**Small mopping robot for hard floors**

**Who and why**
- For people in flats who want tiles and laminate wiped between proper cleanings.
- A cheap product, often a first robot. Cost matters more than coverage.
- 100,000 a year.

**What it must do**
- Wipe dry or damp with a washable mop pad that comes off without tools.
- Start with one press: no app, map or set-up.
- Get itself away from walls and furniture.
- Wipe up to the skirting board, in a strip at least 200 mm wide.
- Travel at 0.15 m/s or more.
- Let the user push it aside by hand without harm.

**Size and mass**
- Passes under furniture with 75 mm of clearance.
- At most 280 mm across in any direction.
- At most 750 g with a dry pad.

**Power**
- Rechargeable 3.7 V supply, at most 3 W sustained.
- Runs 1.5 hours on a charge.
- Charges overnight from any 5 V USB Type-C lead.

**Loads and environment**
- The pad carries up to 80 g of water.
- One hand lifts it without touching the wet pad. Lifting and setting down bring jolts of three times its weight.
- Works on a film of water and household detergent. It is never immersed.

**Making**
- The maker is a plastics moulder with a hand assembly line.
- No moulding tool may need more than two side actions.
- Assemblers have screwdrivers and small hand presses. Nothing may need adjusting or matching by skill.

---

**What the floor and the hand ask**

I plan for 640 g dry, so 720 g or 7.1 N with 80 g of water. A threefold jolt is 21 N. The pad must press hard enough to wipe, yet leave the wheels enough weight to pull it. The low price rules out most sensors, so the mechanics must do the steering.

**Steering with one motor**

Two driven wheels would steer well, but they need two motors, two gear trains, two drivers and a way to sense a wall. I use one motor and let the mechanism react.

The motor turns a vertical shaft at the robot's centre. Mitre gears pass that turn to a level axle in a carrier, which swivels freely about the same shaft. While the tyres grip, the axle keeps the carrier on its course. When a wall stops the body, the tyres slip and the shaft's torque swings the carrier until the way is free. The reaction also turns body and pad on the floor.

Both wheels are fast on the axle. A single driven wheel would pull about 33.5 mm off centre, and a sliding pad resists turning too little to stop the robot circling.

**A nearly round body**

The body turns against walls, so it must be close to round. The shell is 230 mm square with 95 mm corners: it reaches 115 mm at the sides and 123 mm at the corners. The pad's hem is 240 mm wide, so cloth meets the skirting first. The wheels sweep a radius of 43.7 mm inside the pad's 94 mm opening.

**Sharing weight between cloth and wheels**

A sprung carrier would even out the pad load, but adds a slide and springs. I fix the height instead. The pile stands 12 mm free and is held at 5.5 mm, and the cloth is bought to bear 1.6 to 2.2 N there.

At a friction of 0.55 it drags up to 2.2 × 0.55 = 1.2 N. The wheels keep 7.1 − 2.2 = 4.9 N and at a friction of 0.5 grip with 2.4 N, or 1.2 N each. The shaft's torque also tries to turn the carrier, so the harder worked tyre pulls 0.6 + 14.4 / 67 = 0.8 N. The price of the fixed height is that cloth stiffness becomes a controlled dimension.

**Torque through a flat gearbox**

At the wheels' 12 mm radius that drag asks 1.2 × 12 = 14.4 mN m, before mitre losses. A size 130 motor gives 0.7 mN m rated. Stages of 10:36, 12:44 and 12:46 make 50.6:1, and at 70% efficiency 25 mN m. Stalled, it gives 131. At 8,500 rpm the wheels turn at 168 rpm, or 0.21 m/s.

A worm would save a stage, but it wastes more power and can lock when the robot is pushed. An upright motor fits the height limit, but 28 mm of box floor, 9 of shaft, 25 of motor, 1.5 of rear boss and 2.7 of panel put the top at 66 mm. Lying down, with a crown gear as first stage, it leaves the panel at 58.5. The motor points along a diagonal to a front corner, beside the board, and the cell lies at the back.

The box is 12.5 mm high over its wheels. Acetal gears run against nylon ones, greased, and the two middle gears turn on 2 mm steel pins. The mitre teeth are the most heavily loaded: 131 mN m at a mean radius of 4.7 mm is 28 N, or about 39 MPa with a form factor of 0.3. That happens only when wheels and carrier both jam, and the controller stops the motor after 2 s above 0.55 A. On a full cell it is 39 × 4.2 / 3.7 = 44 MPa, too near damp nylon's yield of about 45: the controller must limit the stall current, or the teeth must grow.

**The swivel**

The carrier is glass-filled PBT, which stays stiff and takes up little water. Its 7.9 mm neck turns in an acetal bush whose flange carries the body. About 5 N at a mean radius of 5.5 mm and a friction of 0.2 costs 5.5 mN m, which leaves most of the shaft's torque for the swing. An E-clip over a shim retains the carrier with 0.4 mm of float.

**Lifting it with a wet pad**

The pad sticks out past the shell, so a grip on the skirt means a wet hand. A folding handle adds pivots. I use a fixed arched bar over a dish in the panel, with 18 mm of room for fingers at its middle. The bar tops out at 64 mm, and the dish clears the gearbox by 1.5 mm. At 21 N the bar sees about 16 MPa, which ABS bears, as it yields at about 40.

**Pieces made for 100,000 a year**

At this volume injection moulding suits nearly every plastic piece. The walls of shell and top panel are 2.7 mm with draft. The shell needs one slide, for its port; carrier and wheel hubs need two each. Drive shaft and axle are made from stainless wire and knurled. The TPE tyres stretch over keyed drums, so soap cannot make them creep. Pad backing and foam are die-cut.

Each pressed gear and hub stops on a shaft end or a collar, so a hand press needs no gauge. The button surround sits on two stakes of the top panel. Forming heads on them would take a heated punch, which the assemblers don't have, so push-on washers grip the plain stakes and stop on the surround.

**Cell, board and leads**

I buy the motor, a protected 18650 cell of 1,500 mAh, switches, sockets, lamps, cloth and hook-and-loop coins. One 56 × 48 mm board sits under the button and carries the USB socket and main switch at the front wall. A 440 mA linear charger is cheap and fills the cell in 1,500 / 440 = 3.4 hours plus the final taper.

Two keyed leads run to cell and motor, and none crosses a moving joint. The chassis rim is unbroken to 19 mm and the port openings start at 35 mm. 

**Assembly and service**

The drive is built first: the carrier goes through the bush and is clipped, then the shaft is pressed while the carrier is still open, then come the axle and cap, and last the motor and cover. It screws to the chassis. Cell, shell, board, button and lid follow from above, and six screws from below close the body. All 23 screws have one diameter. For a new cell, the user peels off the pad, undoes those six and then the cell strap's two. Eight coins at equal angles let the pad go on in any of four ways.

**Check against the brief**

- Strip of 200 mm: met, 229 mm between the outer rows of pile.
- Skirting: to be tested. The hem leads the shell by 5 mm, but only the soft fringe reaches the last 5 mm of floor.
- Furniture at 75 mm: met, 64 mm.
- 280 mm across: met, 253 mm over the sides and about 271 mm over the fringed corners.
- 750 g: met by estimate, 640 g.
- 0.15 m/s: met at 3.7 V, 0.21 m/s. Not shown with the cell down to 3 V, at about 0.16; the body's own turning takes a few per cent of both. Speed must be measured there, and the cut-off voltage raised if it falls short.
- 80 g of water: met by calculation, the harder worked tyre uses 0.8 N of its 1.2 N of grip. A slippery floor or stiffer cloth eats that margin.
- Dry wiping: a tyre grips with (6.3 − 2.2) × 0.5 / 2 = 1.0 N, but the cloth's load is specified only damp; it must be measured dry and after washing.
- 1.5 hours: met, 1.5 Ah / 0.55 A = 2.7 hours even at the cut-off current.
- 3.7 V and 3 W sustained: met, 0.55 × 4.2 = 2.3 W on a full cell. A stall takes more, for up to 2 s.
- Overnight USB-C charging: met on time; leads with Type-C plugs at both ends need 5.1 kΩ from each CC pin to ground, which the model doesn't list yet, and are to be tested.
- One press, no set-up: met once the main switch is on.
- Pad off without tools: met.
- Pushing by hand: no self-locking stage; to be tested.
- Escape from walls: to be tested. This is the main risk.
- One-handed lift clear of the pad: not shown. The room under the bar falls to 12 mm at 40 mm from its middle. Large hands must try it; the bar can rise by up to 11 mm.
- Jolts: the handle holds by calculation at 16 MPa, and so does the axle, at 21 N × 10 mm / 2.65 mm³ = 80 MPa of the steel's 200; the handle's screws and the gearbox floor are to be tested.
- Wet floor: to be tested. Below a friction of about 0.8 / 2.4 = 0.33 a tyre slips, and detergent may bring it there. If it does, the tread must grip better or the cloth bear less. The body has no gaskets against splashes; if water gets in, its seams need them.
- Two side actions: met.
- Hand assembly: met for screws and presses; the hold of the push-on washers is to be tested. The line can't solder or sew, so I buy board, motor lead and pad ready soldered and sewn, at a supplier's price.
- Low cost: not costed; parts, tools and labour must be priced before release.

I accept some weaknesses. The hub clears the floor by 3.5 mm, so rugs and sills stop it. Coverage is random, and worn pile wipes more lightly.

Two needs of safety are missed. I don't accept either risk, and both must be gone before release. Nothing senses a stair edge, and a falling robot can hit someone: sensors all round, looking down through holes in the pad, must stop the motor in time, at the price of parts, leads and a dearer pad; whether they see past wet strands needs a trial. The robot must not be stood on, yet someone will tread on it: panel and chassis must keep a person's weight off the cell, which is to be worked out and tested and may cost ribs. The model has neither change yet: it still lacks the stair-edge sensors with their holes in the pad, and the support that keeps a person's weight off the cell.

design.py (build123d, millimetres) builds the pieces and their assembly, and ends with product, the parts list, where each made piece names the folder of its shop programs. Its other words: bodies: what moves as one, the first standing still; joins: how the copies of a body hold; joints: a tree, each at 0 in the pose drawn; holds_by: the pair that keeps a setting, or hand, or load; flexible: thin and springy; couples: gears, screws, belts and cables; rolls: how it runs on the floor; cables: drawn only; order: each copy with the way it comes from, and how far; show: about six seconds of the product at work; along: threaded on before the wire is fixed; yearly: how many are made in a year; spec: the ratings, loads, sizes and flows of such a product; drives: what moves each axis; tools: tool points with their payload. Part 1 of 2:

FILE: design.py
"""Rounded-square mopping robot: a bump-and-go drive in the opening of a chenille pad."""

import functools
import math
import random

from build123d import *


# ---------------------------------------------------------------- mouldings and screws
WALL = 2.7  # walls that show
THIN = 1.6  # small mouldings
RIB = 1.3
DRAFT = 1
ROOT_R = 0.4  # inside corners
SCREW_D, SCREW_HEAD, SCREW_L, CASE_SCREW_L = 2.6, 4.9, 8, 10  # pan-head tapping screws
BOSS_D, PILOT_D, PILOT_DEPTH, CLEAR_D = 5.5, 2.1, 7.4, 2.9
LUG = 2  # under a screw's head
ORIGIN = [(0, 0)]

# ---------------------------------------------------------------- shell, panel, handle, button
SHELL = (115, 95)  # half the width, corner radius
STEP = (110.5, 94)
SEAM = (106.5, 93)
PANEL = (103, 94)
LEDGE, LEDGE_NOTCH = (92.5, 79), (62, 103.5)  # the notch lets the board in: its width and reach
SKIRT_Z, SHOULDER_Z, STEP_Z, BEVEL_Z = 8.5, 50, 52, 54.2  # heights
SHOULDER_R, PANEL_LEAD = 3.2, 0.3
DOME_Z, DOME_SAG = 58.5, 3
DOME_R = (PANEL[0] ** 2 + DOME_SAG**2) / (2 * DOME_SAG)
DISH_L, DISH_W, DISH_Z = 143, 78, 42.7  # its underside clears the gearbox by 1.5, depth
HANDLE_WAIST, HANDLE_CORNER = 23, (62.8, 18.3)
HANDLE_Z, HANDLE_ARCH, HANDLE_DEPTH, HANDLE_SEAT_Z = 64, 6.7, 3.2, 54.6  # 18 of room for fingers, heights
HANDLE_SCREWS, HANDLE_BOSS_Z = [(-58, 0), (58, 0)], 49.5
BUTTON_Y = -74
SURROUND, CAP = (37, 25), (33, 21)
SURROUND_Z, SURROUND_SEAT_Z, SURROUND_TOP, CAP_TOP = 51.1, 53.1, 57.9, 58.3
BEZEL_W, BEZEL_Z = 1.4, 57.7  # the panel's rim round the surround
STAKES, STAKE_D, STAKE_Z = [(-23.5, 0), (23.5, 0)], 2.4, SURROUND_Z - 1.8
WASHER = (6.4, 0.25)  # pushed on to each stake: its width and thickness
CASE_BOSS_Z, CUP_D = 46.5, 9.8
CAP_FLANGE, CAP_ROOF, STEM = 1.4, CAP_TOP - 2.6, 7.8
STEM_PLAY, STEM_SOCKET = 0.4, 2.6  # round the switch's head, so that the surround alone places the cap
CAP_PLAY = 0.8  # over the flange, so that the lid never holds the switch down
CAP_Z = SURROUND_Z - CAP_PLAY - CAP_FLANGE
CASE_SCREWS = [(98, 0), (-98, 0), *[(sx * 73.5, sy * 73.5) for sx in (1, -1) for sy in (1, -1)]]
PORT_BAY, PORT_Y = (33, 8.6), -112.9  # the recess in the front wall and its floor

# ---------------------------------------------------------------- chassis but for its well
SEAT_Z = 8  # the pad's seat
FLOOR_Z = SEAT_Z + WALL
CHASSIS = (SHELL[0] - WALL - 0.3, SHELL[1] - WALL - 0.3)
RIM_Z, RIB_Z, TOWER_Z = 19, 14, CASE_BOSS_Z - LUG  # the rim runs unbroken, higher than the wet fringe
TOWER_D, TOWER_BORE, GUSSET = 11.2, 7.8, (18, 10)
WELL_D, WELL_Z = 97, 26
CELL_D, CELL_L, CELL_Y, CELL_Z = 18.8, 68, 72, 23  # an 18650 cell to IEC 61960 with its protection board and sleeve
CRADLE_D, CRADLE_X = CELL_D + 0.3, 18
FOAM, FOAM_CORNER, FOAM_T, FOAM_SQUEEZED = (14, 11), 1, 2, 1.4
STRAP_Z, STRAP_T, STRAP_SPAN, STRAP_EAR = CELL_Z + CELL_D / 2 + FOAM_SQUEEZED, 2.4, 29, 7.4
STRAP_SCREWS = [(0, CELL_Y + s * STRAP_SPAN / 2) for s in (-1, 1)]
WIRE_D, CELL_LEAD_D, CELL_LEAD_Z = 1.2, 2.6, 32
LEAD_CLIPS = [(40, 20), (40, -20)]  # on the gearbox base

# ---------------------------------------------------------------- pad
BACKING, BACKING_T, BACKING_HOLE = (116, 96.5), 1.5, 96
HEM, HEM_Z = (120, 101), 12.5
OPENING_D, BINDING_W = 94, 3.5
GROUND_Z = SEAT_Z - BACKING_T - 1  # underside of the cloth that carries the strands
STRAND_D, STRAND_PITCH, FRINGE_D, FRINGE_PITCH = 3.6, 5, 3, 4
FRINGE = [(1.8, 5.2, -34, 3.6, 5.6), (0.8, 8.4, 0, 3.6, 6.2), (0.8, 11.6, 30, 3, 5.6), (2.6, 12.4, 72, 1.8, 4)]  # inside the hem, height, rise, least and most length
PATCH_D, PATCH_R, HOOK_T, LOOP_T = 20, 92, 1.6, 1.2  # as they lie when mated
PATCH_SEAT_D, PATCH_SEAT_Z = PATCH_D + 3, SEAT_Z + HOOK_T + LOOP_T
PATCH_COUNT = 8  # the pad fastens in each of the four ways that it fits
PATCHES = [(PATCH_R * math.cos(a), PATCH_R * math.sin(a)) for a in ((k + 0.5) * 2 * math.pi / PATCH_COUNT for k in range(PATCH_COUNT))]

# ---------------------------------------------------------------- carrier and wheels
WHEEL_D, WHEEL_W, WHEEL_X, DRUM_D, TREADS = 24, 18.5, 24, 20, 72
AXLE_Z = WHEEL_D / 2
SHAFT_D, SHAFT_RUN = 3, 3.22
GRIP, KNURL_RISE = 0.1, 0.12  # a hub's bore under its shaft's size, and the knurl's crests over it, which cut their own splines
WHEEL_BOSS, WHEEL_PILOT, FLANGE_T, LIP_T, TYRE_STRETCH = 11.6, 3, 1.8, 1.2, 0.6
WHEEL_GATE, DIMPLE_D, DIMPLE_DEPTH = (7, 0), 3, 0.6  # sinks the gate's stub below the face that runs past the carrier
KEYS, KEY_W, KEY_H = 4, 2.4, 0.6  # ribs on the drum that drive the tyre
AXLE_HALF, AXLE_SEAT_D, AXLE_COLLAR = 34, 3.4, (5, 1.2)
HUB_D, HUB_LOW, HUB_TOP, HUB_WALL = 27.5, 3.5, 22.5, 1.8
ARM_W, ARM_H, ARM_X, CUFF_L, CUFF_H = 11.5, 4, WHEEL_X - 0.5, 1.4, 0.4
CARRIER_SCREWS, EAR_D, EAR_STEP = [(0, -18.5), (0, 18.5)], 8.2, 1.2
PEGS = [(sx * 18, sy * 6.6) for sx in (-1, 1) for sy in (-1, 1)]
NECK_D, NECK_TOP, GROOVE_D = 7.9, 31.7, 5.95
MITRE_M, MITRE_TEETH, MITRE_TOE, MITRE_BACK, MITRE_OD = 0.9, 13, 3.5, 8.5, 12.6  # toe and back from the cone's apex
MITRE_HEEL, THRUST_X = MITRE_M * MITRE_TEETH / 2, MITRE_BACK + 0.2
BUSH_SEAT, BUSH_BORE, BUSH_FLANGE = 10.5, 8.15, (14, 1)
BUSH_D = BUSH_SEAT - 0.2
SHIM_T, END_FLOAT, CLIP_T = 0.5, 0.4, 0.7

# ---------------------------------------------------------------- gearbox, x toward the motor
BOX_TURN = 225
BOX_FLOOR, BOX_SPLIT, HOOD_Z = WELL_Z + 2, 36.5, 44.5
BOX_TOP = BOX_SPLIT + LUG
STAGE_1, STAGE_2, STAGE_3 = (0.5, 10, 36), (0.6, 12, 44), (0.8, 12, 46)  # module, pinion, wheel
SHIFT, BACKLASH, TOOTH_ROOT = 0.3, 0.15, 0.3  # in modules
RATIO = math.prod(wheel / pinion for _, pinion, wheel in (STAGE_1, STAGE_2, STAGE_3))
SPAN_2, SPAN_3 = (m * (pinion + wheel) / 2 + 0.05 for m, pinion, wheel in (STAGE_2, STAGE_3))
CROWN_AT = (31, 0)
SECOND_ANGLE = math.acos((CROWN_AT[0] ** 2 + SPAN_3**2 - SPAN_2**2) / (2 * CROWN_AT[0] * SPAN_3))
SECOND_AT = (SPAN_3 * math.cos(SECOND_ANGLE), SPAN_3 * math.sin(SECOND_ANGLE))
CROWN_R = (9, 10.4)
GEAR_LOW, GEAR_STEP, GEAR_TOP, OUTPUT_Z = 28.9, 31.2, 35.6, 31.9
CROWN_DISC_Z = GEAR_STEP + 0.6
OUTPUT_TOP, JOURNAL_D = BOX_TOP - 0.3, 6  # the output gear's hub runs in the cover
PIN_D, PIN_L, PIN_Z, PIN_SEAT, PIN_RUN = 2, 12, 27, 2.03, 2.1
SHAFT_Z = (AXLE_Z + MITRE_TOE + 1, 36.5)  # both ends bottom in blind bores
MOTOR_X, MOTOR_D, MOTOR_FLATS, MOTOR_L, MOTOR_BOSS, MOTOR_TAB = 48, 20.1, 15.1, 25, 6.1, 6.6
MOTOR_SHAFT_D, MOTOR_SHAFT_L = 2, 9
PINION_X, PINION_L, PINION_BORE = 38, 5.6, MOTOR_SHAFT_D - 0.07
PINION_DEPTH = PINION_X + PINION_L - (MOTOR_X - MOTOR_SHAFT_L)  # it bottoms on the shaft's end
HOOD_X, MOTOR_RIBS = (MOTOR_X - 0.2, 79), (4, 16)
PINION_ROOM = (PINION_X - 0.8, 8, BOX_SPLIT + 3.9)  # start, width, roof
ROOMS = [((0, 0), 20), (SECOND_AT, 14.5), (CROWN_AT, 12), ((21, 0), 9)]  # centre, radius
MOTOR_FOAM = (MOTOR_X + sum(MOTOR_RIBS) / 2, 0, BOX_SPLIT - MOTOR_FLATS / 2 - FOAM_SQUEEZED)
BASE_D, BASE_LUG = 101, 13
BASE_SCREWS = [(0, 56), (-56, 0), (0, -56), (85, 0)]
COVER_SCREWS = [(-26, 0), (68, 16.2), (48, -16.2)]
CLIP_Z = BOX_FLOOR + SHIM_T + END_FLOAT

# ---------------------------------------------------------------- board, about its middle
BOARD_T, BOARD_HOLE, BOARD_CORNER = 1.6, 2.9, 3
MAIN_BOARD, MAIN_AT = (56, 48), (0, -87.5, 34)
MAIN_SCREWS = [(-23.5, 19), (23.5, 19), (-19, -11.5), (19, -11.5)]
TACT_AT, LAMPS = (0, BUTTON_Y - MAIN_AT[1]), [(-15, 4.5), (15, 4.5)]
CELL_SOCKET, MOTOR_SOCKET = (24, 0, 90, 3), (-24, 0, 90, 2)  # x, y, turn, poles
USB_AT, SWITCH_AT = (-8, -21.8), (8, -21.25)
PH_PITCH, PLUG_TOP = 2, 8  # JST PH
TACT_H, TACT_BODY_H, TACT_HEAD, TACT_TRAVEL, SWITCH_TRAVEL = 7.3, 3.5, 3.8, 0.3, 2
LAMP_LEGS, SWITCH_PINS, SWITCH_LEGS = [(-1.27, 0), (1.27, 0)], [(-2, 0), (0, 0), (2, 0)], [(-4.1, 0), (4.1, 0)]
USB_Z, LEVER_Z = 1.6, 2.2  # above the board
TACT_PINS = [(sx * 6.25, sy * 2.5) for sx in (-1, 1) for sy in (-1, 1)]
USB_LEGS = [(sx * 4.32, y) for sx in (-1, 1) for y in (3, -0.8)]
MAIN_TOP = MAIN_AT[2] + BOARD_T


# ================================================================ features that the pieces share
def turned(spot, angle=BOX_TURN):
    """A point turned about the robot's middle; by default from the gearbox's frame into the robot's."""
    c, s = math.cos(math.radians(angle)), math.sin(math.radians(angle))
    return (spot[0] * c - spot[1] * s, spot[0] * s + spot[1] * c, *spot[2:])


def shifted(spots, by):
    return [(x + by[0], y + by[1]) for x, y in spots]


def inset(outline, by):
    return outline[0] - by, outline[1] - by


def rounds(spots, z0, z1, d, draft=DRAFT, mode=Mode.ADD):
    """Round bosses or holes, d across at z0, that narrow toward z1 (or widen, with a negative draft)."""
    far = d - 2 * abs(z1 - z0) * math.tan(math.radians(draft))
    low, high = (d, far) if z1 > z0 else (far, d)
    with Locations(*[(x, y, (z0 + z1) / 2) for x, y in spots]):
        if draft:
            Cone(low / 2, high / 2, abs(z1 - z0), mode=mode)
        else:
            Cylinder(d / 2, abs(z1 - z0), mode=mode)


def raised(sketch, z0, z1, draft=DRAFT, mode=Mode.ADD):
    """Extrudes each face of a sketch from z0 to z1, narrowing on the way."""
    faces = [Pos(0, 0, z0) * f for f in sketch.faces()]
    faces = [f if (f.normal_at().Z > 0) == (z1 > z0) else -f for f in faces]
    extrude(faces, abs(z1 - z0), taper=draft, mode=mode)


def rectangles(places, length, width, r=0):
    """Rectangles at (x, y) or (x, y, turn)."""
    with BuildSketch(mode=Mode.PRIVATE) as sketch:
        with Locations(*[Location((p[0], p[1], 0), (0, 0, p[2] if len(p) > 2 else 0)) for p in places]):
            RectangleRounded(length, width, r) if r else Rectangle(length, width)
    return sketch.sketch


def square(outline):
    return rectangles([(0, 0)], 2 * outline[0], 2 * outline[0], outline[1])


def oblong(size, grow=0.0, at=(0, 0), turn=0):
    with BuildSketch(mode=Mode.PRIVATE) as sketch:
        with Locations(at):
            SlotOverall(size[0] + 2 * grow, size[1] + 2 * grow, rotation=turn)
    return sketch.sketch


def rod(x0, x1, d, z, y=0.0, mode=Mode.SUBTRACT):
    """A round seat along x."""
    with Locations(((x0 + x1) / 2, y, z)):
        Cylinder(d / 2, abs(x1 - x0), rotation=(0, 90, 0), mode=mode)


def lead_in(spots, z, d, way, depth=0.3):
    """Chamfers the mouths of holes that run from z along way."""
    rounds(spots, z, z + way * depth, d + 2 * depth, 45, Mode.SUBTRACT)


def pilots(spots, z, way=-1, depth=PILOT_DEPTH):
    rounds(spots, z, z + way * depth, PILOT_D + 0.05, 0.6, Mode.SUBTRACT)
    lead_in(spots, z, PILOT_D, way)


def rim_at(shape, z):
    """The outer edges of the level face at that height."""
    level = [f for f in shape.faces().filter_by(Plane.XY) if abs(f.center().Z - z) < 1e-4]
    return max(level, key=lambda f: f.bounding_box().size.X).outer_wire().edges()


def feet(shape, z, way=1):
    """The edges where walls, ribs and bosses stand on the level z, or (way -1) hang from it."""
    floors = [f for f in shape.faces().filter_by(Plane.XY) if abs(f.center().Z - z) < 1e-4 and f.normal_at().Z * way > 0]
    walls = {e for f in shape.faces() if (f.center().Z - z) * way > 1e-3 for e in f.edges()}
    return [e for f in floors for e in f.edges() if e in walls]


def turned_profile(points):
    """Revolves a profile of (radius, z) about z."""
    with BuildSketch(Plane.XZ, mode=Mode.PRIVATE) as profile:
        Polygon(*points, align=None)
    revolve(profile.sketch, Axis.Z)


# ================================================================ shell
def port_holes():
    """A bay high on the front wall, with openings for a USB Type-C plug and the main switch's lever."""
    with BuildPart() as holes:
        with BuildSketch(Plane.XZ.offset(-PORT_Y)):
            with Locations((0, MAIN_TOP + (USB_Z + LEVER_Z) / 2)):
                RectangleRounded(*PORT_BAY, 3)
        extrude(amount=2 * WALL, taper=-3)
        with BuildSketch(Plane.XZ.offset(-PORT_Y)):
            with Locations((USB_AT[0], MAIN_TOP + USB_Z)):
                SlotOverall(9.7, 3.9)
            with Locations((SWITCH_AT[0], MAIN_TOP + LEVER_Z)):
                RectangleRounded(SWITCH_TRAVEL + 3, 2.4, 0.4)
        extrude(amount=-THIN)
    return holes.part


def shell_opening(grow=0.0):
    width, reach = LEDGE_NOTCH
    with BuildSketch(mode=Mode.PRIVATE) as opening:
        add(square(inset(LEDGE, -grow)))
        add(rectangles([(0, -reach / 2)], width + 2 * grow, reach + 2 * grow, 4 + grow))
    return opening.sketch


def blister(outline, z0, z1, lean, edge):
    """A rounded square that narrows from z0 to z1, where its edge is rounded."""
    with BuildPart() as solid:
        raised(square(outline), z0, z1, 0)
        draft(solid.faces().filter_by(Plane.XY, reverse=True), Plane((0, 0, z0), z_dir=(0, 0, z1 - z0)), lean)
        fillet(rim_at(solid.part, z1), edge)
    return solid.part


def make_shell():
    roof = SHOULDER_Z - WALL
    with BuildPart() as shell:
        add(blister(SHELL, SKIRT_Z, SHOULDER_Z, DRAFT, SHOULDER_R))
        add(blister(STEP, SHOULDER_Z, STEP_Z, 8, 0.8))
        raised(square(inset(SEAM, -0.1)), STEP_Z + 1, SHOULDER_Z, 2, Mode.SUBTRACT)  # the panel's seat
        add(blister(inset(SHELL, WALL), SKIRT_Z, roof, DRAFT, 1.2), mode=Mode.SUBTRACT)
        with BuildPart(mode=Mode.SUBTRACT):  # cores out the step
            raised(square(inset(STEP, 0.7)), roof, roof + 1.8, 12)
            raised(square(inset(SEAM, -1.5)), roof + 1.8, roof, 12, Mode.SUBTRACT)
        raised(shell_opening(), SHOULDER_Z, roof, 0, Mode.SUBTRACT)
        rounds(CASE_SCREWS, roof, TOWER_Z, CUP_D)  # cups for the panel's bosses
        rounds(CASE_SCREWS, CASE_BOSS_Z, SHOULDER_Z, BOSS_D + 2 * ROOT_R, -3, Mode.SUBTRACT)
        lead_in(CASE_SCREWS, SHOULDER_Z, BOSS_D + 1.1, -1, 0.5)
        rounds(CASE_SCREWS, TOWER_Z, CASE_BOSS_Z, CLEAR_D, 0, Mode.SUBTRACT)
        for z, way in ((SHOULDER_Z, 1), (CASE_BOSS_Z, 1), (roof + 1.8, -1), (roof, -1)):
            fillet(feet(shell.part, z, way), ROOT_R)
        add(port_holes(), mode=Mode.SUBTRACT)
    return shell.part


# ================================================================ top panel
def dome(below=0.0):
    """All that lies under the panel's dome."""
    reach, radius = 1.2 * SHELL[0], DOME_R - below
    height = lambda r: DOME_Z - DOME_R + math.sqrt(radius**2 - r**2)
    with BuildPart() as solid:
        with BuildSketch(Plane.XZ):
            with BuildLine():
                ThreePointArc(*[(r, height(r)) for r in (0, reach / 2, reach)])
                Polyline((reach, height(reach)), (reach, 0), (0, 0), (0, height(0)))
            make_face()
        revolve(axis=Axis.Z)
    return solid.part.rotate(Axis.Z, 120)


def dish(grow=0.0):
    """The spheroid that scoops the oval dish out of the dome."""
    rim = lambda r: DOME_Z - r**2 / (2 * DOME_R)
    deep = rim(DISH_W / 2) - DISH_Z
    minor = ((DISH_W / 2) ** 2 + deep**2) / (2 * deep)
    major = DISH_L / 2 / math.sqrt(1 - ((DISH_Z + minor - rim(DISH_L / 2)) / minor) ** 2)
    with BuildPart() as solid:
        with BuildSketch(Plane.XZ):
            with Locations((0, DISH_Z + minor)):
                Ellipse(major + grow, minor + grow)
                Rectangle(3 * major, 2 * minor, align=(Align.CENTER, Align.MAX), mode=Mode.SUBTRACT)
        revolve(axis=Axis((0, 0, DISH_Z + minor), (1, 0, 0)))
    return solid.part


def handle_outline(grow=0.0):
    x, y = HANDLE_CORNER
    end = (y**2 + (DISH_L / 2 - x) ** 2) / (2 * (DISH_L / 2 - x))
    waist = (x**2 + (y - HANDLE_WAIST / 2) ** 2) / (2 * y - HANDLE_WAIST)
    with BuildSketch(mode=Mode.PRIVATE) as outline:
        SlotOverall(DISH_L + 2 * grow, 2 * (end + grow))
        with Locations(*[(0, s * (waist + HANDLE_WAIST / 2)) for s in (-1, 1)]):
            Circle(waist - grow, mode=Mode.SUBTRACT)
    return outline.sketch


@functools.cache
def panel_room(less=0.0):
    """The hollow under the panel, with the dish and the handle's seats standing in it."""
    with BuildPart() as seats:
        raised(handle_outline(WALL + 0.4 - less), DOME_Z, HANDLE_SEAT_Z - WALL + less, 2)
    with BuildPart() as room:
        loft([Pos(0, 0, z) * square(inset(o, -less)) for o, z in ((inset(SEAM, 2.5), SHOULDER_Z), (inset(PANEL, 7), DOME_Z - 1.5))], ruled=True)
        add(dome(WALL - less), mode=Mode.INTERSECT)
        add(seats.part, mode=Mode.SUBTRACT)
        add(dish(WALL - less), mode=Mode.SUBTRACT)
    return room.part


def make_top_panel():
    foot, stakes = STEP_Z - 0.4, shifted(STAKES, (0, BUTTON_Y))
    with BuildPart() as crown:
        raised(square(PANEL), BEVEL_Z, DOME_Z + 1, 5)
        add(dome(), mode=Mode.INTERSECT)
        fillet(crown.faces().sort_by(Axis.Z)[-1].outer_wire().edges(), 0.6)
    with BuildPart() as panel:
        raised(square(inset(SEAM, 0.3)), SHOULDER_Z, foot, 0)
        chamfer(rim_at(panel.part, SHOULDER_Z), PANEL_LEAD)
        loft([Pos(0, 0, foot) * square(inset(SEAM, 0.3)), Pos(0, 0, BEVEL_Z) * square(PANEL)], ruled=True)
        add(crown.part)
        fillet(panel.edges().filter_by(Plane.XY).filter_by_position(Axis.Z, BEVEL_Z - 0.01, BEVEL_Z + 0.01), ROOT_R)
        with BuildPart(mode=Mode.PRIVATE) as belly:  # the dish's wall, where it hangs below the rim
            add(dish(WALL))
            split(bisect_by=Plane.XY.offset(SHOULDER_Z), keep=Keep.BOTTOM)
        add(panel_room(), mode=Mode.SUBTRACT)
        add(belly.part)
        rounds(HANDLE_SCREWS, HANDLE_SEAT_Z, HANDLE_BOSS_Z - LUG, CUP_D)
        add(dish(), mode=Mode.SUBTRACT)
        raised(handle_outline(0.35), DOME_Z, HANDLE_SEAT_Z, 1, Mode.SUBTRACT)
        rounds(HANDLE_SCREWS, HANDLE_BOSS_Z, DOME_Z, BOSS_D + 0.4, -2, Mode.SUBTRACT)
        rounds(HANDLE_SCREWS, HANDLE_BOSS_Z, HANDLE_BOSS_Z - LUG, CLEAR_D, 0, Mode.SUBTRACT)
        rounds(CASE_SCREWS, CASE_BOSS_Z, BEVEL_Z, BOSS_D, -DRAFT)
        pilots(CASE_SCREWS, CASE_BOSS_Z, 1, 7)
        raised(oblong(SURROUND, 1.6, (0, BUTTON_Y)), DOME_Z - 3, SURROUND_SEAT_Z, 2)  # the surround's seat
        raised(oblong(SURROUND, BEZEL_W + 0.3, (0, BUTTON_Y)), DOME_Z - 2.8, BEZEL_Z, 12)
        rounds(stakes, DOME_Z - 3, SURROUND_SEAT_Z, STAKE_D + 1.4, 2)
        rounds(stakes, SURROUND_SEAT_Z, STAKE_Z + 0.4, STAKE_D, 0)
        rounds(stakes, STAKE_Z + 0.4, STAKE_Z, STAKE_D, 30)  # leads the washer on
        raised(oblong(SURROUND, 0.25, (0, BUTTON_Y)), SURROUND_SEAT_Z, DOME_Z, DRAFT, Mode.SUBTRACT)
        raised(oblong(SURROUND, 0.5, (0, BUTTON_Y)), SURROUND_SEAT_Z, SURROUND_SEAT_Z + 0.3, 45, Mode.SUBTRACT)
    return panel.part


# ================================================================ handle and button
def under_arch(below, floor=None):
    """All that lies under the handle's arch, or that far below it; floor: a level that it never falls under."""
    radius = ((DISH_L / 2) ** 2 + HANDLE_ARCH**2) / (2 * HANDLE_ARCH)
    height = lambda x: HANDLE_Z - radius + math.sqrt((radius - below) ** 2 - x**2)
    with BuildPart() as solid:
        with BuildSketch(Plane.XZ):
            with BuildLine():
                ThreePointArc(*[(x, height(x)) for x in (-DISH_L, 0, DISH_L)])
                Polyline((DISH_L, height(DISH_L)), (DISH_L, 0), (-DISH_L, 0), (-DISH_L, height(DISH_L)))
            make_face()
            if floor:
                Rectangle(2 * DISH_L, floor, align=(Align.CENTER, Align.MIN))
        extrude(amount=DISH_W, both=True)
    return solid.part


def make_handle():
    with BuildPart() as handle:
        raised(handle_outline(), HANDLE_SEAT_Z, HANDLE_Z + 1)
        add(under_arch(0), mode=Mode.INTERSECT)
        fillet(handle.faces().sort_by(Axis.Z)[-1].outer_wire().edges(), 1)
        add(under_arch(HANDLE_DEPTH), mode=Mode.SUBTRACT)
        rounds(HANDLE_SCREWS, HANDLE_BOSS_Z, HANDLE_Z - HANDLE_ARCH, BOSS_D, -DRAFT)
        pilots(HANDLE_SCREWS, HANDLE_BOSS_Z, 1, 6.8)
    return handle.part


def make_button_surround():
    with BuildPart() as surround:
        raised(oblong(SURROUND, 0.05), SURROUND_SEAT_Z, SURROUND_TOP)
        chamfer(rim_at(surround.part, SURROUND_TOP), 0.3)
        raised(oblong(SURROUND, 2), SURROUND_Z, SURROUND_SEAT_Z, 0)  # flange and ears
        raised(oblong((2 * STAKES[1][0] + 7, 11)), SURROUND_Z, SURROUND_SEAT_Z, 0)
        fillet(feet(surround.part, SURROUND_SEAT_Z), ROOT_R)
        raised(oblong(CAP, 0.4), SURROUND_Z, SURROUND_TOP, mode=Mode.SUBTRACT)
        raised(oblong(CAP, 1), SURROUND_Z, SURROUND_Z + 1.2, 30, Mode.SUBTRACT)  # leads the cap in
        rounds(STAKES, SURROUND_Z, SURROUND_SEAT_Z, STAKE_D + 0.3, 0, Mode.SUBTRACT)
    return surround.part


def make_button_cap():
    head, socket = MAIN_TOP + TACT_H, TACT_HEAD + 2 * STEM_PLAY
    foot = head - STEM_SOCKET
    with BuildPart(mode=Mode.PRIVATE) as stem:  # a cross that rests on the switch's square head and stays clear of its housing
        raised(rectangles(ORIGIN, THIN, STEM), CAP_ROOF, foot, 0.6)
        raised(rectangles(ORIGIN, STEM, THIN), CAP_ROOF, foot, 0.6)
        raised(rectangles(ORIGIN, socket, socket), foot, head, 0, Mode.SUBTRACT)
        raised(rectangles(ORIGIN, socket + 0.6, socket + 0.6), foot, foot + 0.3, 45, Mode.SUBTRACT)
    with BuildPart() as cap:
        raised(oblong(CAP, 0.05), CAP_Z + CAP_FLANGE, CAP_TOP)
        fillet(rim_at(cap.part, CAP_TOP), 0.8)
        raised(oblong(CAP, 1.5), CAP_Z, CAP_Z + CAP_FLANGE, 0)  # captive under the surround
        with BuildPart(mode=Mode.SUBTRACT) as room:
            raised(oblong(CAP, -THIN), CAP_Z, CAP_ROOF)
            fillet(rim_at(room.part, CAP_ROOF), 0.6)
        add(stem.part)
        fillet(feet(cap.part, CAP_Z + CAP_FLANGE) + feet(cap.part, CAP_ROOF, -1), ROOT_R)
    return cap.part


# ================================================================ chassis
POSTS = [([turned(s) for s in BASE_SCREWS], WELL_Z), (shifted(MAIN_SCREWS, MAIN_AT), MAIN_AT[2]), (STRAP_SCREWS, STRAP_Z)]
BUTTON_POST = [(0, BUTTON_Y)]  # under the switch: it takes a push to the floor, and the board stays flat


def chassis_hollows():
    """What is open from below: the drive's well, the screw towers, the cores of the posts and the seats of the hook patches."""
    with BuildPart() as hollows:
        rounds(ORIGIN, SEAT_Z, WELL_Z, WELL_D)
        rounds(CASE_SCREWS, SEAT_Z, TOWER_Z - LUG, TOWER_BORE)
        rounds(CASE_SCREWS, TOWER_Z - LUG, TOWER_Z, CLEAR_D, 0)
        for spots, top in POSTS:
            rounds(spots, top - PILOT_DEPTH - 1.2, SEAT_Z, 2.8, -1.5)
        rounds(BUTTON_POST, MAIN_AT[2] - LUG, SEAT_Z, 2.6, -1.5)
        rounds(PATCHES, SEAT_Z, PATCH_SEAT_Z, PATCH_SEAT_D, 10)
    return hollows.part


def chassis_floor():
    """The floor with its posts, ribs and the cell's cradle."""
    with BuildPart() as floor:
        raised(square(CHASSIS), SEAT_Z, FLOOR_Z)
        for spots, top in [*POSTS, (BUTTON_POST, MAIN_AT[2])]:
            rounds(spots, top, FLOOR_Z, BOSS_D, -1.5)
        for x, y in CASE_SCREWS:  # a rib from the well through each tower to the rim, and two gussets
            angle, far = math.degrees(math.atan2(y, x)), math.hypot(x, y)
            start, end = WELL_D / 2 + 1, far + CHASSIS[0] - CASE_SCREWS[0][0] - 0.8
            raised(rectangles([(*turned(((start + end) / 2, 0), angle), angle)], end - start, RIB + 0.1), FLOOR_Z, RIB_Z)
            raised(rectangles([(x, y, angle + 90)], GUSSET[0], RIB + 0.2), FLOOR_Z, FLOOR_Z + GUSSET[1])
        with BuildPart():  # cradle for the cell
            raised(rectangles([(x, CELL_Y) for x in (-CRADLE_X, CRADLE_X)], THIN + 0.2, CELL_D + 5), FLOOR_Z, CELL_Z - 1.5)
            rod(-CELL_L / 2, CELL_L / 2, CRADLE_D, CELL_Z + (CRADLE_D - CELL_D) / 2, CELL_Y)
        raised(rectangles([(s * (CELL_L / 2 + 1.4), CELL_Y) for s in (-1, 1)], THIN + 0.2, 14), FLOOR_Z, CELL_Z - 3)
        fillet(feet(floor.part, FLOOR_Z), ROOT_R)
    return floor.part


def make_chassis():
    with BuildPart() as chassis:
        raised(square(CHASSIS), SEAT_Z, RIM_Z)
        chamfer(rim_at(chassis.part, RIM_Z), 0.6)
        add(blister(inset(CHASSIS, 2), RIM_Z, FLOOR_Z, DRAFT, 1), mode=Mode.SUBTRACT)
        add(chassis_floor())
        for spots, top, d in ((ORIGIN, WELL_Z, WELL_D + 4.2), (CASE_SCREWS, TOWER_Z, TOWER_D)):  # well and towers, blended at their feet
            rounds(spots, FLOOR_Z, top, d)
            rounds(spots, FLOOR_Z, FLOOR_Z + 1, d + 1.6, 45)
        rounds(PATCHES, FLOOR_Z, PATCH_SEAT_Z + 2.2, PATCH_SEAT_D + 6, 30)  # over the patches' seats
        add(chassis_hollows(), mode=Mode.SUBTRACT)
        fillet(feet(chassis.part, PATCH_SEAT_Z, -1) + feet(chassis.part, TOWER_Z - LUG, -1), ROOT_R)
        lead_in(ORIGIN, WELL_Z, WELL_D - 0.7, -1, 0.5)
        for spots, top in POSTS:
            pilots(spots, top)
    return chassis.part


def make_cell_strap():
    with BuildPart() as strap:
        raised(rectangles(ORIGIN, 16, CELL_D + 2, 3), STRAP_Z, STRAP_Z + STRAP_T, 2)
        raised(oblong((STRAP_SPAN + STRAP_EAR, STRAP_EAR), turn=90), STRAP_Z, STRAP_Z + STRAP_T, 2)
        rounds(shifted(STRAP_SCREWS, (0, -CELL_Y)), STRAP_Z, STRAP_Z + STRAP_T, CLEAR_D, 0, Mode.SUBTRACT)
    return strap.part


def make_foam_pad():
    with BuildPart() as pad:  # drawn free; the cell and the motor each squeeze one by 30%
        raised(rectangles(ORIGIN, *FOAM, FOAM_CORNER), 0, FOAM_T, 0)
    return pad.part


# ================================================================ gearbox but for the base's underside
def chambers(z0, z1, grow, draft, mode):
    """The rooms of the three wheels and the motor, or with grow the wall round them."""
    for spot, r in ROOMS:
        rounds([spot], z0, z1, 2 * (r + grow), draft, mode)
    hood(z0, z1, grow, draft, mode, CROWN_AT[0])


def hood(z0, z1, grow, draft, mode, start=HOOD_X[0]):
    raised(rectangles([((start + HOOD_X[1]) / 2, 0)], HOOD_X[1] - start + 2 * grow, MOTOR_D + 0.5 + 2 * grow, 1 + grow), z0, z1, draft, mode)


def motor_rear_wall(z0):
    """Half of the wall that holds the motor's rear bearing, from z0 to the split."""
    raised(rectangles([(MOTOR_X + MOTOR_L + 1.3, 0)], THIN + 0.3, 10), z0, BOX_SPLIT)


def pinion_room(grow, mode):
    start, width, roof = PINION_ROOM
    end = HOOD_X[0] - THIN + grow / 2
    raised(rectangles([((start - grow + end) / 2, 0)], end - start + grow, width + 2 * grow, 0.5 + grow / 4), BOX_SPLIT, roof + grow, DRAFT, mode)


def lead_clips():
    """Forks with a V mouth that pinch the cell's lead."""
    places, top = [(*turned(spot, -BOX_TURN), -BOX_TURN) for spot in LEAD_CLIPS], CELL_LEAD_Z + 3.6
    with BuildPart() as clips:
        raised(rectangles(places, CELL_LEAD_D + 4.6, 2), BOX_FLOOR, top)
        raised(rectangles(places, CELL_LEAD_D - 0.1, 6), top, CELL_LEAD_Z - CELL_LEAD_D / 2 - 0.1, mode=Mode.SUBTRACT)
        raised(rectangles(places, CELL_LEAD_D + 1.8, 6), top, top - 2, 30, Mode.SUBTRACT)
    return clips.part


def motor_seats():
    rod(MOTOR_X - 3, MOTOR_X + MOTOR_L + 3, MOTOR_BOSS + 0.1, BOX_SPLIT)
    for y in (-MOTOR_TAB, MOTOR_TAB):  # the leads' way out
        rod(HOOD_X[1] - 1, HOOD_X[1] + 3, WIRE_D + 0.6, BOX_SPLIT, y)


def tie(spot, length, width):
    """A bar from a screw's place toward the box's wall."""
    x, y = spot
    return rectangles([(x + length / 2, y, 0) if y == 0 else (x, y - math.copysign(length / 2, y), 90)], length, width)


def make_gearbox_base():
    with BuildPart() as base:
        with BuildSketch() as plate:
            Circle(BASE_D / 2)
            for x, y in BASE_SCREWS:
                SlotCenterPoint((x / 2, y / 2), (x, y), BASE_LUG)
            with Locations((sum(HOOD_X) / 2, 0)):
                RectangleRounded(HOOD_X[1] - HOOD_X[0] + 5, MOTOR_D + 5.5, 3)
            with Locations((COVER_SCREWS[1][0] - 14, 0)):
                RectangleRounded(36, 2 * COVER_SCREWS[1][1] + 8, 4)
        raised(plate.sketch, WELL_Z, BOX_FLOOR, 0)
        with BuildPart():  # spigot in the chassis's well
            rounds(ORIGIN, WELL_Z, WELL_Z - 1.5, WELL_D - 1.1, 8)
            rounds(ORIGIN, WELL_Z - 1.5, WELL_Z, WELL_D - 4.2, 8, Mode.SUBTRACT)
        fillet(feet(base.part, WELL_Z, -1), ROOT_R)
        chambers(BOX_FLOOR, BOX_SPLIT, THIN + 0.15, DRAFT, Mode.ADD)
        fillet(feet(base.part, BOX_FLOOR), ROOT_R)
        with BuildPart(mode=Mode.SUBTRACT) as rooms:
            chambers(BOX_SPLIT, BOX_FLOOR, 0, DRAFT, Mode.ADD)
            fillet(rim_at(rooms.part, BOX_FLOOR), ROOT_R)
        raised(rectangles([(MOTOR_X - 0.95, 0)], THIN + 0.3, MOTOR_D + 1.6), BOX_FLOOR, BOX_SPLIT)  # holds the motor's front bearing
        motor_rear_wall(BOX_FLOOR)
        add(lead_clips())
        raised(rectangles([MOTOR_FOAM[:2]], FOAM[0] + 1, FOAM[1] + 1, FOAM_CORNER), BOX_FLOOR, MOTOR_FOAM[2], 0, Mode.SUBTRACT)
        motor_seats()
        rounds(COVER_SCREWS, BOX_SPLIT, BOX_FLOOR, BOSS_D, -DRAFT)
        for spot in COVER_SCREWS:
            raised(tie(spot, 5.2, RIB + 0.2), BOX_FLOOR, BOX_SPLIT - 1)
        pilots(COVER_SCREWS, BOX_SPLIT)
        rounds(ORIGIN, WELL_Z, WELL_Z - 0.8, HUB_D - 1, 70)  # the swivel's bearing, on a thicker floor
        rounds(ORIGIN, WELL_Z, HUB_TOP + BUSH_FLANGE[1], BUSH_FLANGE[0] + 0.4, 2)
        rounds(ORIGIN, HUB_TOP, BOX_FLOOR, BUSH_SEAT, 0, Mode.SUBTRACT)
        lead_in(ORIGIN, HUB_TOP + BUSH_FLANGE[1], BUSH_SEAT, 1)
        rounds([SECOND_AT, CROWN_AT], BOX_FLOOR, GEAR_LOW, 5, 0)  # the gears stand on these
        rounds([SECOND_AT, CROWN_AT], PIN_Z, GEAR_LOW, PIN_SEAT, 0, Mode.SUBTRACT)
        lead_in([SECOND_AT, CROWN_AT], GEAR_LOW, PIN_SEAT, -1)
        raised(oblong((4, 2), at=(CROWN_AT[0] + CROWN_R[0], 0), turn=90), BOX_FLOOR, CROWN_DISC_Z - 0.1)  # steadies the crown's rim under the mesh
        rounds(BASE_SCREWS, WELL_Z, BOX_FLOOR, CLEAR_D, 0, Mode.SUBTRACT)
    return base.part


def make_gearbox_cover():
    pins, boss_z = [SECOND_AT, CROWN_AT], GEAR_TOP + 0.2
    with BuildPart() as cover:
        chambers(BOX_SPLIT, BOX_TOP, THIN, DRAFT, Mode.ADD)  # flat over the wheels, where the dish hangs lowest
        hood(BOX_SPLIT, HOOD_Z + THIN, THIN, DRAFT, Mode.ADD)
        pinion_room(THIN, Mode.ADD)
        rounds(COVER_SCREWS, BOX_SPLIT, BOX_TOP, 7, 0)
        for spot in COVER_SCREWS:
            raised(tie(spot, 5.4, 7), BOX_SPLIT, BOX_TOP, 0)
        hood(BOX_SPLIT, HOOD_Z, 0, DRAFT, Mode.SUBTRACT)
        pinion_room(0, Mode.SUBTRACT)
        motor_rear_wall(HOOD_Z)
        raised(rectangles([(MOTOR_X + x, 0) for x in MOTOR_RIBS], THIN, 14), HOOD_Z, BOX_SPLIT + MOTOR_FLATS / 2, 0)  # the motor's flat bears on these
        motor_seats()
        rounds(pins, BOX_SPLIT, boss_z, 5, 2)
        rounds(pins, BOX_TOP, PIN_Z + PIN_L + 1.3, 5, 5)
        rounds(pins, boss_z, PIN_Z + PIN_L + 0.1, PIN_SEAT, 0, Mode.SUBTRACT)
        lead_in(pins, boss_z, PIN_SEAT, 1)
        rounds(ORIGIN, BOX_SPLIT, boss_z, JOURNAL_D + 3.6, 2)  # the output gear's bearing
        rounds(ORIGIN, boss_z, BOX_TOP, JOURNAL_D + 0.22, 0, Mode.SUBTRACT)
        lead_in(ORIGIN, boss_z, JOURNAL_D + 0.22, 1)
        rounds(COVER_SCREWS, BOX_SPLIT, BOX_TOP, CLEAR_D, 0, Mode.SUBTRACT)
        fillet(feet(cover.part, HOOD_Z, -1), ROOT_R)
    return cover.part


# ---------------------------------------------------------------- gears, 20 degree involutes
PRESSURE = math.radians(20)


def involute(angle):
    return math.tan(angle) - angle


def half_tooth(module, teeth, shift, r):
    """Half the angle that a tooth takes at radius r, without backlash."""
    base = module * teeth / 2 * math.cos(PRESSURE)
    return (math.pi / 2 + 2 * shift * math.tan(PRESSURE)) / teeth + involute(PRESSURE) - involute(math.acos(min(base / r, 1)))


def toothed(teeth, flank, floor):
    """A ring of teeth, the first on +x, from one flank's (radius, half angle) at root, start, middle and tip; round gaps down to floor."""
    at = lambda r, a: (r * math.cos(a), r * math.sin(a))
    up, down = [at(r, -a) for r, a in flank], [at(r, a) for r, a in flank]
    with BuildLine(mode=Mode.PRIVATE) as tooth:
        for side in (up, down):
            if len(flank) > 3:
                Line(side[0], side[1])
            ThreePointArc(*side[-3:])
        Line(up[-1], down[-1])
        ThreePointArc(down[0], at(floor, math.pi / teeth), at(flank[0][0], 2 * math.pi / teeth - flank[0][1]))
    with BuildSketch(mode=Mode.PRIVATE) as outline:
        make_face([edge.rotate(Axis.Z, 360 * k / teeth) for k in range(teeth) for edge in tooth.edges()])
    return outline.sketch


def spur(module, teeth, shift):
    pitch = module * teeth / 2
    root, tip, base = pitch + module * (shift - 1), pitch + module * (shift + 1), pitch * math.cos(PRESSURE)
    start = max(root, base)
    radii = ([root] if base > root + 0.03 else []) + [start, (start + tip) / 2 - 0.1 * module, tip]
    return toothed(teeth, [(r, half_tooth(module, teeth, shift, r) - BACKLASH / teeth) for r in radii], root - TOOTH_ROOT * module)


def bore(z0, z1, d):
    rounds(ORIGIN, z0, z1, d, 0, Mode.SUBTRACT)
    lead_in(ORIGIN, z0, d, 1, 0.25)
    lead_in(ORIGIN, z1, d, -1, 0.25)


def blind_bore(mouth, floor, d):
    """A press seat whose floor stops on the shaft's end."""
    rounds(ORIGIN, mouth, floor, d, 0, Mode.SUBTRACT)
    lead_in(ORIGIN, mouth, d, 1 if floor > mouth else -1, 0.25)


def make_motor_pinion():
    with BuildPart() as gear:
        raised(spur(*STAGE_1[:2], SHIFT), 0, PINION_L, 0)
        blind_bore(0, PINION_DEPTH, PINION_BORE)
    return gear.part


CROWN_ROOT = BOX_SPLIT - STAGE_1[0] * (STAGE_1[1] / 2 + SHIFT + 1.25)


def crown_section(r):
    """A crown tooth cut at radius r: the rack tooth that rolls with the motor's pinion there."""
    module, pinion, wheel = STAGE_1
    rolling = r * pinion / wheel
    slope = math.tan(math.acos(module * pinion / 2 * math.cos(PRESSURE) / rolling))
    half = rolling * (math.pi / pinion - half_tooth(module, pinion, SHIFT, rolling)) - BACKLASH * module / 2
    tip = BOX_SPLIT - module * (pinion / 2 + SHIFT - 1)
    widths = [(max(half + (BOX_SPLIT - rolling - z) * slope, 0.08), z) for z in (CROWN_ROOT, tip)]
    return Face(Wire.make_polygon([(r, w, z) for w, z in widths] + [(r, -w, z) for w, z in widths[::-1]]))


def make_crown_gear():
    with BuildPart() as tooth:
        loft([crown_section(r) for r in CROWN_R], ruled=True)
    with BuildPart() as gear:
        raised(spur(*STAGE_2[:2], SHIFT), GEAR_LOW, CROWN_DISC_Z, 0)
        rounds(ORIGIN, CROWN_DISC_Z, CROWN_ROOT, 2 * CROWN_R[1] + 0.2, 0)
        rounds(ORIGIN, CROWN_ROOT, GEAR_TOP, 5, 2)
        with PolarLocations(0, STAGE_1[2]):
            add(tooth.part)
        bore(GEAR_LOW, GEAR_TOP, PIN_RUN)
    return gear.part


def make_second_gear():
    with BuildPart() as gear:
        raised(spur(STAGE_2[0], STAGE_2[2], -SHIFT), GEAR_LOW + 0.2, GEAR_STEP, 0)
        rounds(ORIGIN, GEAR_LOW, GEAR_LOW + 0.2, 5, 0)
        raised(spur(*STAGE_3[:2], SHIFT), GEAR_STEP, GEAR_TOP, 0)
        bore(GEAR_LOW, GEAR_TOP, PIN_RUN)
    return gear.part


def make_output_gear():
    with BuildPart() as gear:
        raised(spur(STAGE_3[0], STAGE_3[2], -SHIFT), OUTPUT_Z, OUTPUT_Z + 3, 0)
        rounds(ORIGIN, OUTPUT_Z + 3, OUTPUT_Z + 1.8, 30.5, 5, Mode.SUBTRACT)
        rounds(ORIGIN, OUTPUT_Z + 1.8, OUTPUT_Z + 3, JOURNAL_D + 1, 5)
        rounds(ORIGIN, OUTPUT_Z + 3, OUTPUT_TOP, JOURNAL_D, 0)
        chamfer(rim_at(gear.part, OUTPUT_TOP), 0.3)
        blind_bore(OUTPUT_Z, SHAFT_Z[1], SHAFT_D - GRIP)
    return gear.part


def mitre_gear():
    """A straight bevel gear for 1:1 at right angles, its cone's apex at the origin, without its bore."""
    pitch, reach = math.pi / 4, MITRE_HEEL * math.sqrt(2)
    base = math.asin(math.sin(pitch) * math.cos(PRESSURE))
    floor, root, tip = (pitch + math.atan(k * MITRE_M / reach) for k in (-1.1 - TOOTH_ROOT, -1.1, 1))
    roll = lambda cone: math.acos(min(math.cos(cone) / math.cos(base), 1)) / math.sin(base) - math.acos(min(math.tan(base) / math.tan(cone), 1))
    flank = [(math.tan(cone), (math.pi / 2 - BACKLASH) / MITRE_TEETH + roll(pitch) - roll(cone)) for cone in (root, base, pitch, tip)]
    with BuildPart() as gear:
        loft([Pos(0, 0, z) * toothed(MITRE_TEETH, [(z * r, a) for r, a in flank], z * math.tan(floor)) for z in (MITRE_TOE, MITRE_HEEL)], ruled=True)
        rounds(ORIGIN, 0, MITRE_BACK, MITRE_OD, 0, Mode.INTERSECT)
        rounds(ORIGIN, MITRE_HEEL, MITRE_BACK, 7)
    return gear.part


def make_shaft_mitre_gear():
    with BuildPart() as gear:
        add(mitre_gear())
        blind_bore(MITRE_BACK, SHAFT_Z[0] - AXLE_Z, SHAFT_D - GRIP)
    return gear.part


def make_axle_mitre_gear():
    with BuildPart() as gear:  # it slides over the axle's tip, and its toe stops on the collar
        add(mitre_gear())
        bore(MITRE_TOE, MITRE_BACK, AXLE_SEAT_D - GRIP)
    return gear.part


# ================================================================ carrier, shafts and wheels
def carrier_half(way, hub_z, edge):
    """What the carrier (way 1) and its cap (way -1) share: a round hub, two ribbed arms and the axle's seats."""
    level = lambda h: AXLE_Z + way * h
    with BuildPart() as arms:
        raised(rectangles(ORIGIN, 2 * ARM_X, ARM_W), AXLE_Z, level(ARM_H))
        fillet(arms.edges().filter_by(Axis.X).group_by(Axis.Z)[-(way > 0)], 2)
    with BuildPart() as ridge:
        raised(rectangles(ORIGIN, 2 * ARM_X - 0.6, 4.4), level(ARM_H), level(ARM_H + 1.2), 5)
        fillet(ridge.edges().filter_by(Axis.X).group_by(Axis.Z)[-(way > 0)], 0.9)
    with BuildPart() as cuffs:
        raised(rectangles([(s * (ARM_X - CUFF_L / 2), 0) for s in (-1, 1)], CUFF_L, ARM_W + 2 * CUFF_H), AXLE_Z, level(ARM_H + CUFF_H))
        fillet(cuffs.edges().filter_by(Axis.X).group_by(Axis.Z)[-(way > 0)], 2 + CUFF_H)
    with BuildPart() as half:
        rounds(ORIGIN, AXLE_Z, hub_z, HUB_D)
        fillet(rim_at(half.part, hub_z), edge)
        add([arms.part, ridge.part, cuffs.part])
        raised(rectangles([(x, 0) for x in sorted({x for x, _ in PEGS})], 7, 17, 0.8), AXLE_Z, level(LUG), 0)
        rounds(ORIGIN, AXLE_Z, hub_z - way * HUB_WALL, HUB_D - 2 * HUB_WALL - 0.4, mode=Mode.SUBTRACT)
        raised(rectangles([(s * (THRUST_X + 0.8), 0) for s in (-1, 1)], THIN + 0.1, 15.4), hub_z - way * HUB_WALL, AXLE_Z, 0.6)
        raised(rectangles([(s * (HUB_D / 2 + ARM_X - 2.4) / 2, 0) for s in (-1, 1)], ARM_X - 2.4 - HUB_D / 2, ARM_W - 4.2, 0.8), AXLE_Z, level(ARM_H - 1.5), mode=Mode.SUBTRACT)
        rod(-ARM_X - 1, ARM_X + 1, SHAFT_RUN, AXLE_Z)
    return half.part


def ear_outline(x, y, grow=0.0):
    return oblong((14, EAR_D), grow, (x, y - math.copysign((14 - EAR_D) / 2, y)), 90)


def make_carrier():
    with BuildPart() as carrier:
        add(carrier_half(1, HUB_TOP, 1))
        for x, y in CARRIER_SCREWS:
            with BuildPart():
                raised(ear_outline(x, y, EAR_STEP), AXLE_Z, AXLE_Z + LUG, 0)
                rounds(ORIGIN, AXLE_Z, HUB_TOP, HUB_D - 2, mode=Mode.SUBTRACT)
            raised(tie((x, y), 5.6, RIB + 0.2), AXLE_Z + LUG, AXLE_Z + 6)
        rounds(CARRIER_SCREWS, AXLE_Z + LUG, AXLE_Z + 7.5, BOSS_D + 0.2)
        pilots(CARRIER_SCREWS, AXLE_Z, 1, 7.5)
        raised(rectangles(PEGS, 3.6, 1.2), AXLE_Z, AXLE_Z - LUG, 3)
        turned_profile([(0, HUB_TOP), (NECK_D / 2, HUB_TOP), (NECK_D / 2, CLIP_Z - 0.05), (GROOVE_D / 2, CLIP_Z - 0.05), (GROOVE_D / 2, CLIP_Z + CLIP_T),
                        (NECK_D / 2, CLIP_Z + CLIP_T), (NECK_D / 2, NECK_TOP - 0.3), (NECK_D / 2 - 0.3, NECK_TOP), (0, NECK_TOP)])  # groove for DIN 6799 6
        for end, way in ((HUB_TOP - HUB_WALL, 1), (NECK_TOP, -1)):  # the shaft's bearing, cored from both ends
            rounds(ORIGIN, WELL_Z, end, SHAFT_RUN - 0.04, -0.6, Mode.SUBTRACT)
            lead_in(ORIGIN, end, SHAFT_RUN, way)
    return carrier.part


def make_carrier_cap():
    with BuildPart() as cap:
        add(carrier_half(-1, HUB_LOW, 1.8))
        for x, y in CARRIER_SCREWS:
            with BuildPart() as ear:
                raised(ear_outline(x, y), AXLE_Z, AXLE_Z - 4.4)
                fillet(rim_at(ear.part, AXLE_Z - 4.4), 0.6)
                rounds(ORIGIN, AXLE_Z, HUB_LOW, HUB_D - 2, mode=Mode.SUBTRACT)
        rounds(CARRIER_SCREWS, AXLE_Z - LUG, HUB_LOW, SCREW_HEAD + 0.4, -DRAFT, Mode.SUBTRACT)
        raised(rectangles([(x, math.copysign(HUB_D / 2 + 0.3, y)) for x, y in CARRIER_SCREWS], 5, 1.3, 0.4), AXLE_Z, AXLE_Z - 2.8, mode=Mode.SUBTRACT)
        rounds(CARRIER_SCREWS, AXLE_Z, HUB_LOW, CLEAR_D, 0, Mode.SUBTRACT)
        raised(rectangles(PEGS, 3.9, 1.4), AXLE_Z, AXLE_Z - LUG, 0, Mode.SUBTRACT)
    return cap.part


def make_thrust_bush():
    top, flange = BOX_FLOOR - 0.1, HUB_TOP + BUSH_FLANGE[1]
    with BuildPart() as bush:
        rounds(ORIGIN, HUB_TOP, flange, BUSH_FLANGE[0], 0)
        rounds(ORIGIN, flange, top, BUSH_D, 0)
        chamfer(rim_at(bush.part, top), 0.3)
        rounds(ORIGIN, HUB_TOP, top, BUSH_BORE, 0, Mode.SUBTRACT)
        lead_in(ORIGIN, HUB_TOP, BUSH_BORE, 1)
    return bush.part


def shaft_profile(z0, z1):
    r = SHAFT_D / 2
    return [(0, z0), (r - 0.3, z0), (r, z0 + 0.3), (r, z1 - 0.3), (r - 0.3, z1), (0, z1)]

def axle_profile():
    """A plain shaft with a collar, and before it a thicker seat for the mitre gear."""
    shaft, seat, collar, back = shaft_profile(-AXLE_HALF, AXLE_HALF), AXLE_SEAT_D / 2, AXLE_COLLAR[0] / 2, MITRE_TOE - AXLE_COLLAR[1]
    middle = [(SHAFT_D / 2, back - 0.2), (SHAFT_D / 2 + 0.2, back), (collar - 0.2, back), (collar, back + 0.2), (collar, MITRE_TOE), (seat + 0.2, MITRE_TOE), (seat, MITRE_TOE + 0.2),
              (seat, MITRE_BACK - 0.5), (SHAFT_D / 2, MITRE_BACK)]
    return shaft[:3] + middle + shaft[3:]


SHAFT_KNURLS = [(SHAFT_Z[0] + 0.4, AXLE_Z + MITRE_BACK - 0.3), (OUTPUT_Z + 0.5, SHAFT_Z[1] - 0.4)]
TIP_KNURL = (WHEEL_X + WHEEL_PILOT + 0.5, AXLE_HALF - 0.5)
AXLE_KNURLS = [(-TIP_KNURL[1], -TIP_KNURL[0]), (MITRE_TOE + 0.7, MITRE_BACK - 0.6), TIP_KNURL]


def make_drive_shaft():
    with BuildPart() as shaft:  # knurled under both gears
        turned_profile(shaft_profile(*SHAFT_Z))
    return shaft.part


def make_axle():
    with BuildPart() as axle:  # knurled under the gear and both wheels
        turned_profile(axle_profile())
    return axle.part


def tyre_keys(mode):
    raised(rectangles([(*turned((DRUM_D / 2, 0), a), a) for a in range(0, 360, 360 // KEYS)], 2 * KEY_H, KEY_W), FLANGE_T, WHEEL_W - LIP_T, 0, mode)


def make_wheel_hub():
    """A drum with a keyed groove for the tyre; z runs outward from the face beside the carrier."""
    r, lip = DRUM_D / 2, DRUM_D / 2 + KEY_H + 0.1
    with BuildPart() as hub:
        turned_profile([(0, 0), (WHEEL_D / 2 - 1.1, 0), (WHEEL_D / 2 - 0.6, 0.5), (WHEEL_D / 2 - 0.6, FLANGE_T), (r, FLANGE_T), (r, WHEEL_W - LIP_T),
                        (lip, WHEEL_W - LIP_T), (lip, WHEEL_W - 0.6), (r, WHEEL_W), (0, WHEEL_W)])
        tyre_keys(Mode.ADD)
        rounds(ORIGIN, WHEEL_W, FLANGE_T, DRUM_D - 2.8, mode=Mode.SUBTRACT)
        rounds(ORIGIN, WHEEL_BOSS, FLANGE_T, 6.4, -DRAFT)
        rounds(ORIGIN, 0, -0.2, 6.2, 0)
        rounds(ORIGIN, -0.2, WHEEL_PILOT, SHAFT_D + 0.25, mode=Mode.SUBTRACT)  # takes the axle's tip before the press begins
        lead_in(ORIGIN, -0.2, SHAFT_D + 0.2, 1)
        blind_bore(WHEEL_PILOT - 0.15, AXLE_HALF - WHEEL_X, SHAFT_D - GRIP)
        rounds([WHEEL_GATE], 0, DIMPLE_DEPTH, DIMPLE_D, 20, Mode.SUBTRACT)
    return hub.part


def make_tyre():
    r, inner, z0, z1 = WHEEL_D / 2, (DRUM_D - TYRE_STRETCH) / 2, FLANGE_T, WHEEL_W - LIP_T
    with BuildPart() as tyre:  # drawn free; it is stretched over the drum
        turned_profile([(inner, z0), (r, z0), (r, z1 - 1), (r - 0.35, z1 - 1), (r - 0.35, z1), (inner, z1)])
        fillet(rim_at(tyre.part, z1), 0.5)
        with BuildSketch(Plane.XY.offset(z0)):
            with PolarLocations(r + 0.05, TREADS, 180 / TREADS):
                Circle(0.3)
        extrude(amount=z1 - z0, mode=Mode.SUBTRACT)
        tyre_keys(Mode.SUBTRACT)
    return tyre.part


# ================================================================ pad
def make_pad_backing():
    with BuildPart() as backing:
        with BuildSketch(Plane.XY.offset(SEAT_Z - BACKING_T)):
            add(square(BACKING))
            Circle(BACKING_HOLE / 2, mode=Mode.SUBTRACT)
        extrude(amount=BACKING_T)
    return backing.part


def coin(thickness):
    with BuildPart() as patch:
        rounds(ORIGIN, 0, thickness, PATCH_D, 0)
    return patch.part


def make_hook_patch():
    return coin(HOOK_T)


def make_loop_patch():
    return coin(LOOP_T)


def reach_of(outline, angle):
    """How far a rounded square reaches from its middle at that angle."""
    c, s = sorted((abs(math.cos(angle)), abs(math.sin(angle))), reverse=True)
    corner = outline[0] - outline[1]
    if outline[0] * s / c <= corner:
        return outline[0] / c
    return corner * (c + s) + math.sqrt(outline[1] ** 2 - (corner * (c - s)) ** 2)


def strands():
    """Root, direction, length and thickness of each strand: rows combed in swirls underneath, and a fringe round the hem."""
    chance, laid, near = random.Random(1), [], {}

    def lay(root, heading, rise, length, d):
        way = (math.cos(rise) * math.cos(heading), math.cos(rise) * math.sin(heading), math.sin(rise))
        spine = [tuple(p + w * length * k / 4 for p, w in zip(root, way)) for k in range(2 if rise > 1 else 0, 5)]
        cell = (round(root[0] / 12), round(root[1] / 12))
        others = [o for i in (-1, 0, 1) for j in (-1, 0, 1) for o in near.get((cell[0] + i, cell[1] + j), [])]
        if math.hypot(*spine[-1][:2]) < OPENING_D / 2 + BINDING_W + d / 2 or spine[-1][2] < d / 2 - 1e-6:
            return False
        if any(math.dist(p, q) < (d + e) / 2 + 0.15 for line, e in others for p in spine for q in line):
            return False
        near.setdefault(cell, []).append((spine, d))
        laid.append((root, way, length, d))
        return True

    def row(radius, pitch, strand):
        angle = chance.random()
        end = angle + 2 * math.pi
        while angle < end:
            root = (radius(angle) * math.cos(angle), radius(angle) * math.sin(angle))
            angle += (pitch if any(strand(root, angle) for _ in range(3)) else 0.5) / radius(angle)

    def fringe(z, rise, lengths):
        return lambda root, angle: lay((*root, z + chance.uniform(-0.2, 0.2)), angle + 0.45 * math.sin(11 * angle + z) + chance.uniform(-0.25, 0.25),
                                       math.radians(rise + chance.uniform(-12, 12)), chance.uniform(*lengths) + 0.7 * math.sin(7 * angle), FRINGE_D)

    def pile(root, angle):
        x, y = root
        heading = angle + 1.3 * math.sin(x / 21 + 1) * math.cos(y / 17) + chance.uniform(-0.2, 0.2)
        rise, z = math.radians(chance.uniform(50, 62)), GROUND_Z + 0.1
        return lay((x, y, z), heading, -rise, (z - STRAND_D / 2 - chance.choice((0, 0, 0.3, 0.6))) / math.sin(rise), STRAND_D)

    for inside, z, rise, *lengths in FRINGE:
        row(lambda a: reach_of(inset(HEM, inside), a), FRINGE_PITCH, fringe(z, rise, lengths))
    count = round((HEM[0] - OPENING_D / 2 - BINDING_W) / STRAND_PITCH)
    for k in range(count):
        part = k / (count - 1)
        row(lambda a: (1 - part) * (OPENING_D / 2 + BINDING_W + 2.4) + part * reach_of(inset(HEM, 5.4), a), STRAND_PITCH - 0.4, pile)
    return laid


def strand(length, d):
    """A round-ended strand along z, its root sunk in the cloth."""
    r = d / 2
    with BuildPart() as yarn:
        with BuildSketch(Plane.XZ):
            with BuildLine():
                Polyline((0, length + r), (0, -r), (r, -r), (r, length))
                RadiusArc((r, length), (0, length + r), -r)
            make_face()
        revolve(axis=Axis.Z)
    return yarn.solid()


def binding():
    """The overlocked bead round the pad's opening, which wraps the backing's edge."""
    r, low, under = OPENING_D / 2, GROUND_Z - 2, SEAT_Z - BACKING_T
    with BuildPart() as bead:
        turned_profile([(r, low), (r + BINDING_W, low), (r + BINDING_W, under - 0.4), (BACKING_HOLE / 2, under - 0.4), (BACKING_HOLE / 2, SEAT_Z), (r, SEAT_Z)])
        fillet(bead.edges().group_by(Axis.Z)[0], 1.5)
    return bead.part


def make_chenille_pile():
    yarn = functools.cache(strand)
    with BuildPart() as pile:
        raised(square(HEM), GROUND_Z, HEM_Z, 0)
        add([Plane(Vector(root) + Vector(way) * (length - round(length, 1)), z_dir=way) * yarn(round(length, 1), d) for root, way, length, d in strands()], clean=False)
        extrude(Pos(0, 0, SEAT_Z - BACKING_T) * square(BACKING), 2 * HEM_Z, mode=Mode.SUBTRACT, clean=False)
        extrude(Face(Wire.make_circle(BACKING_HOLE / 2)), HEM_Z, mode=Mode.SUBTRACT, clean=False)
        add(binding(), clean=False)
    return pile.part
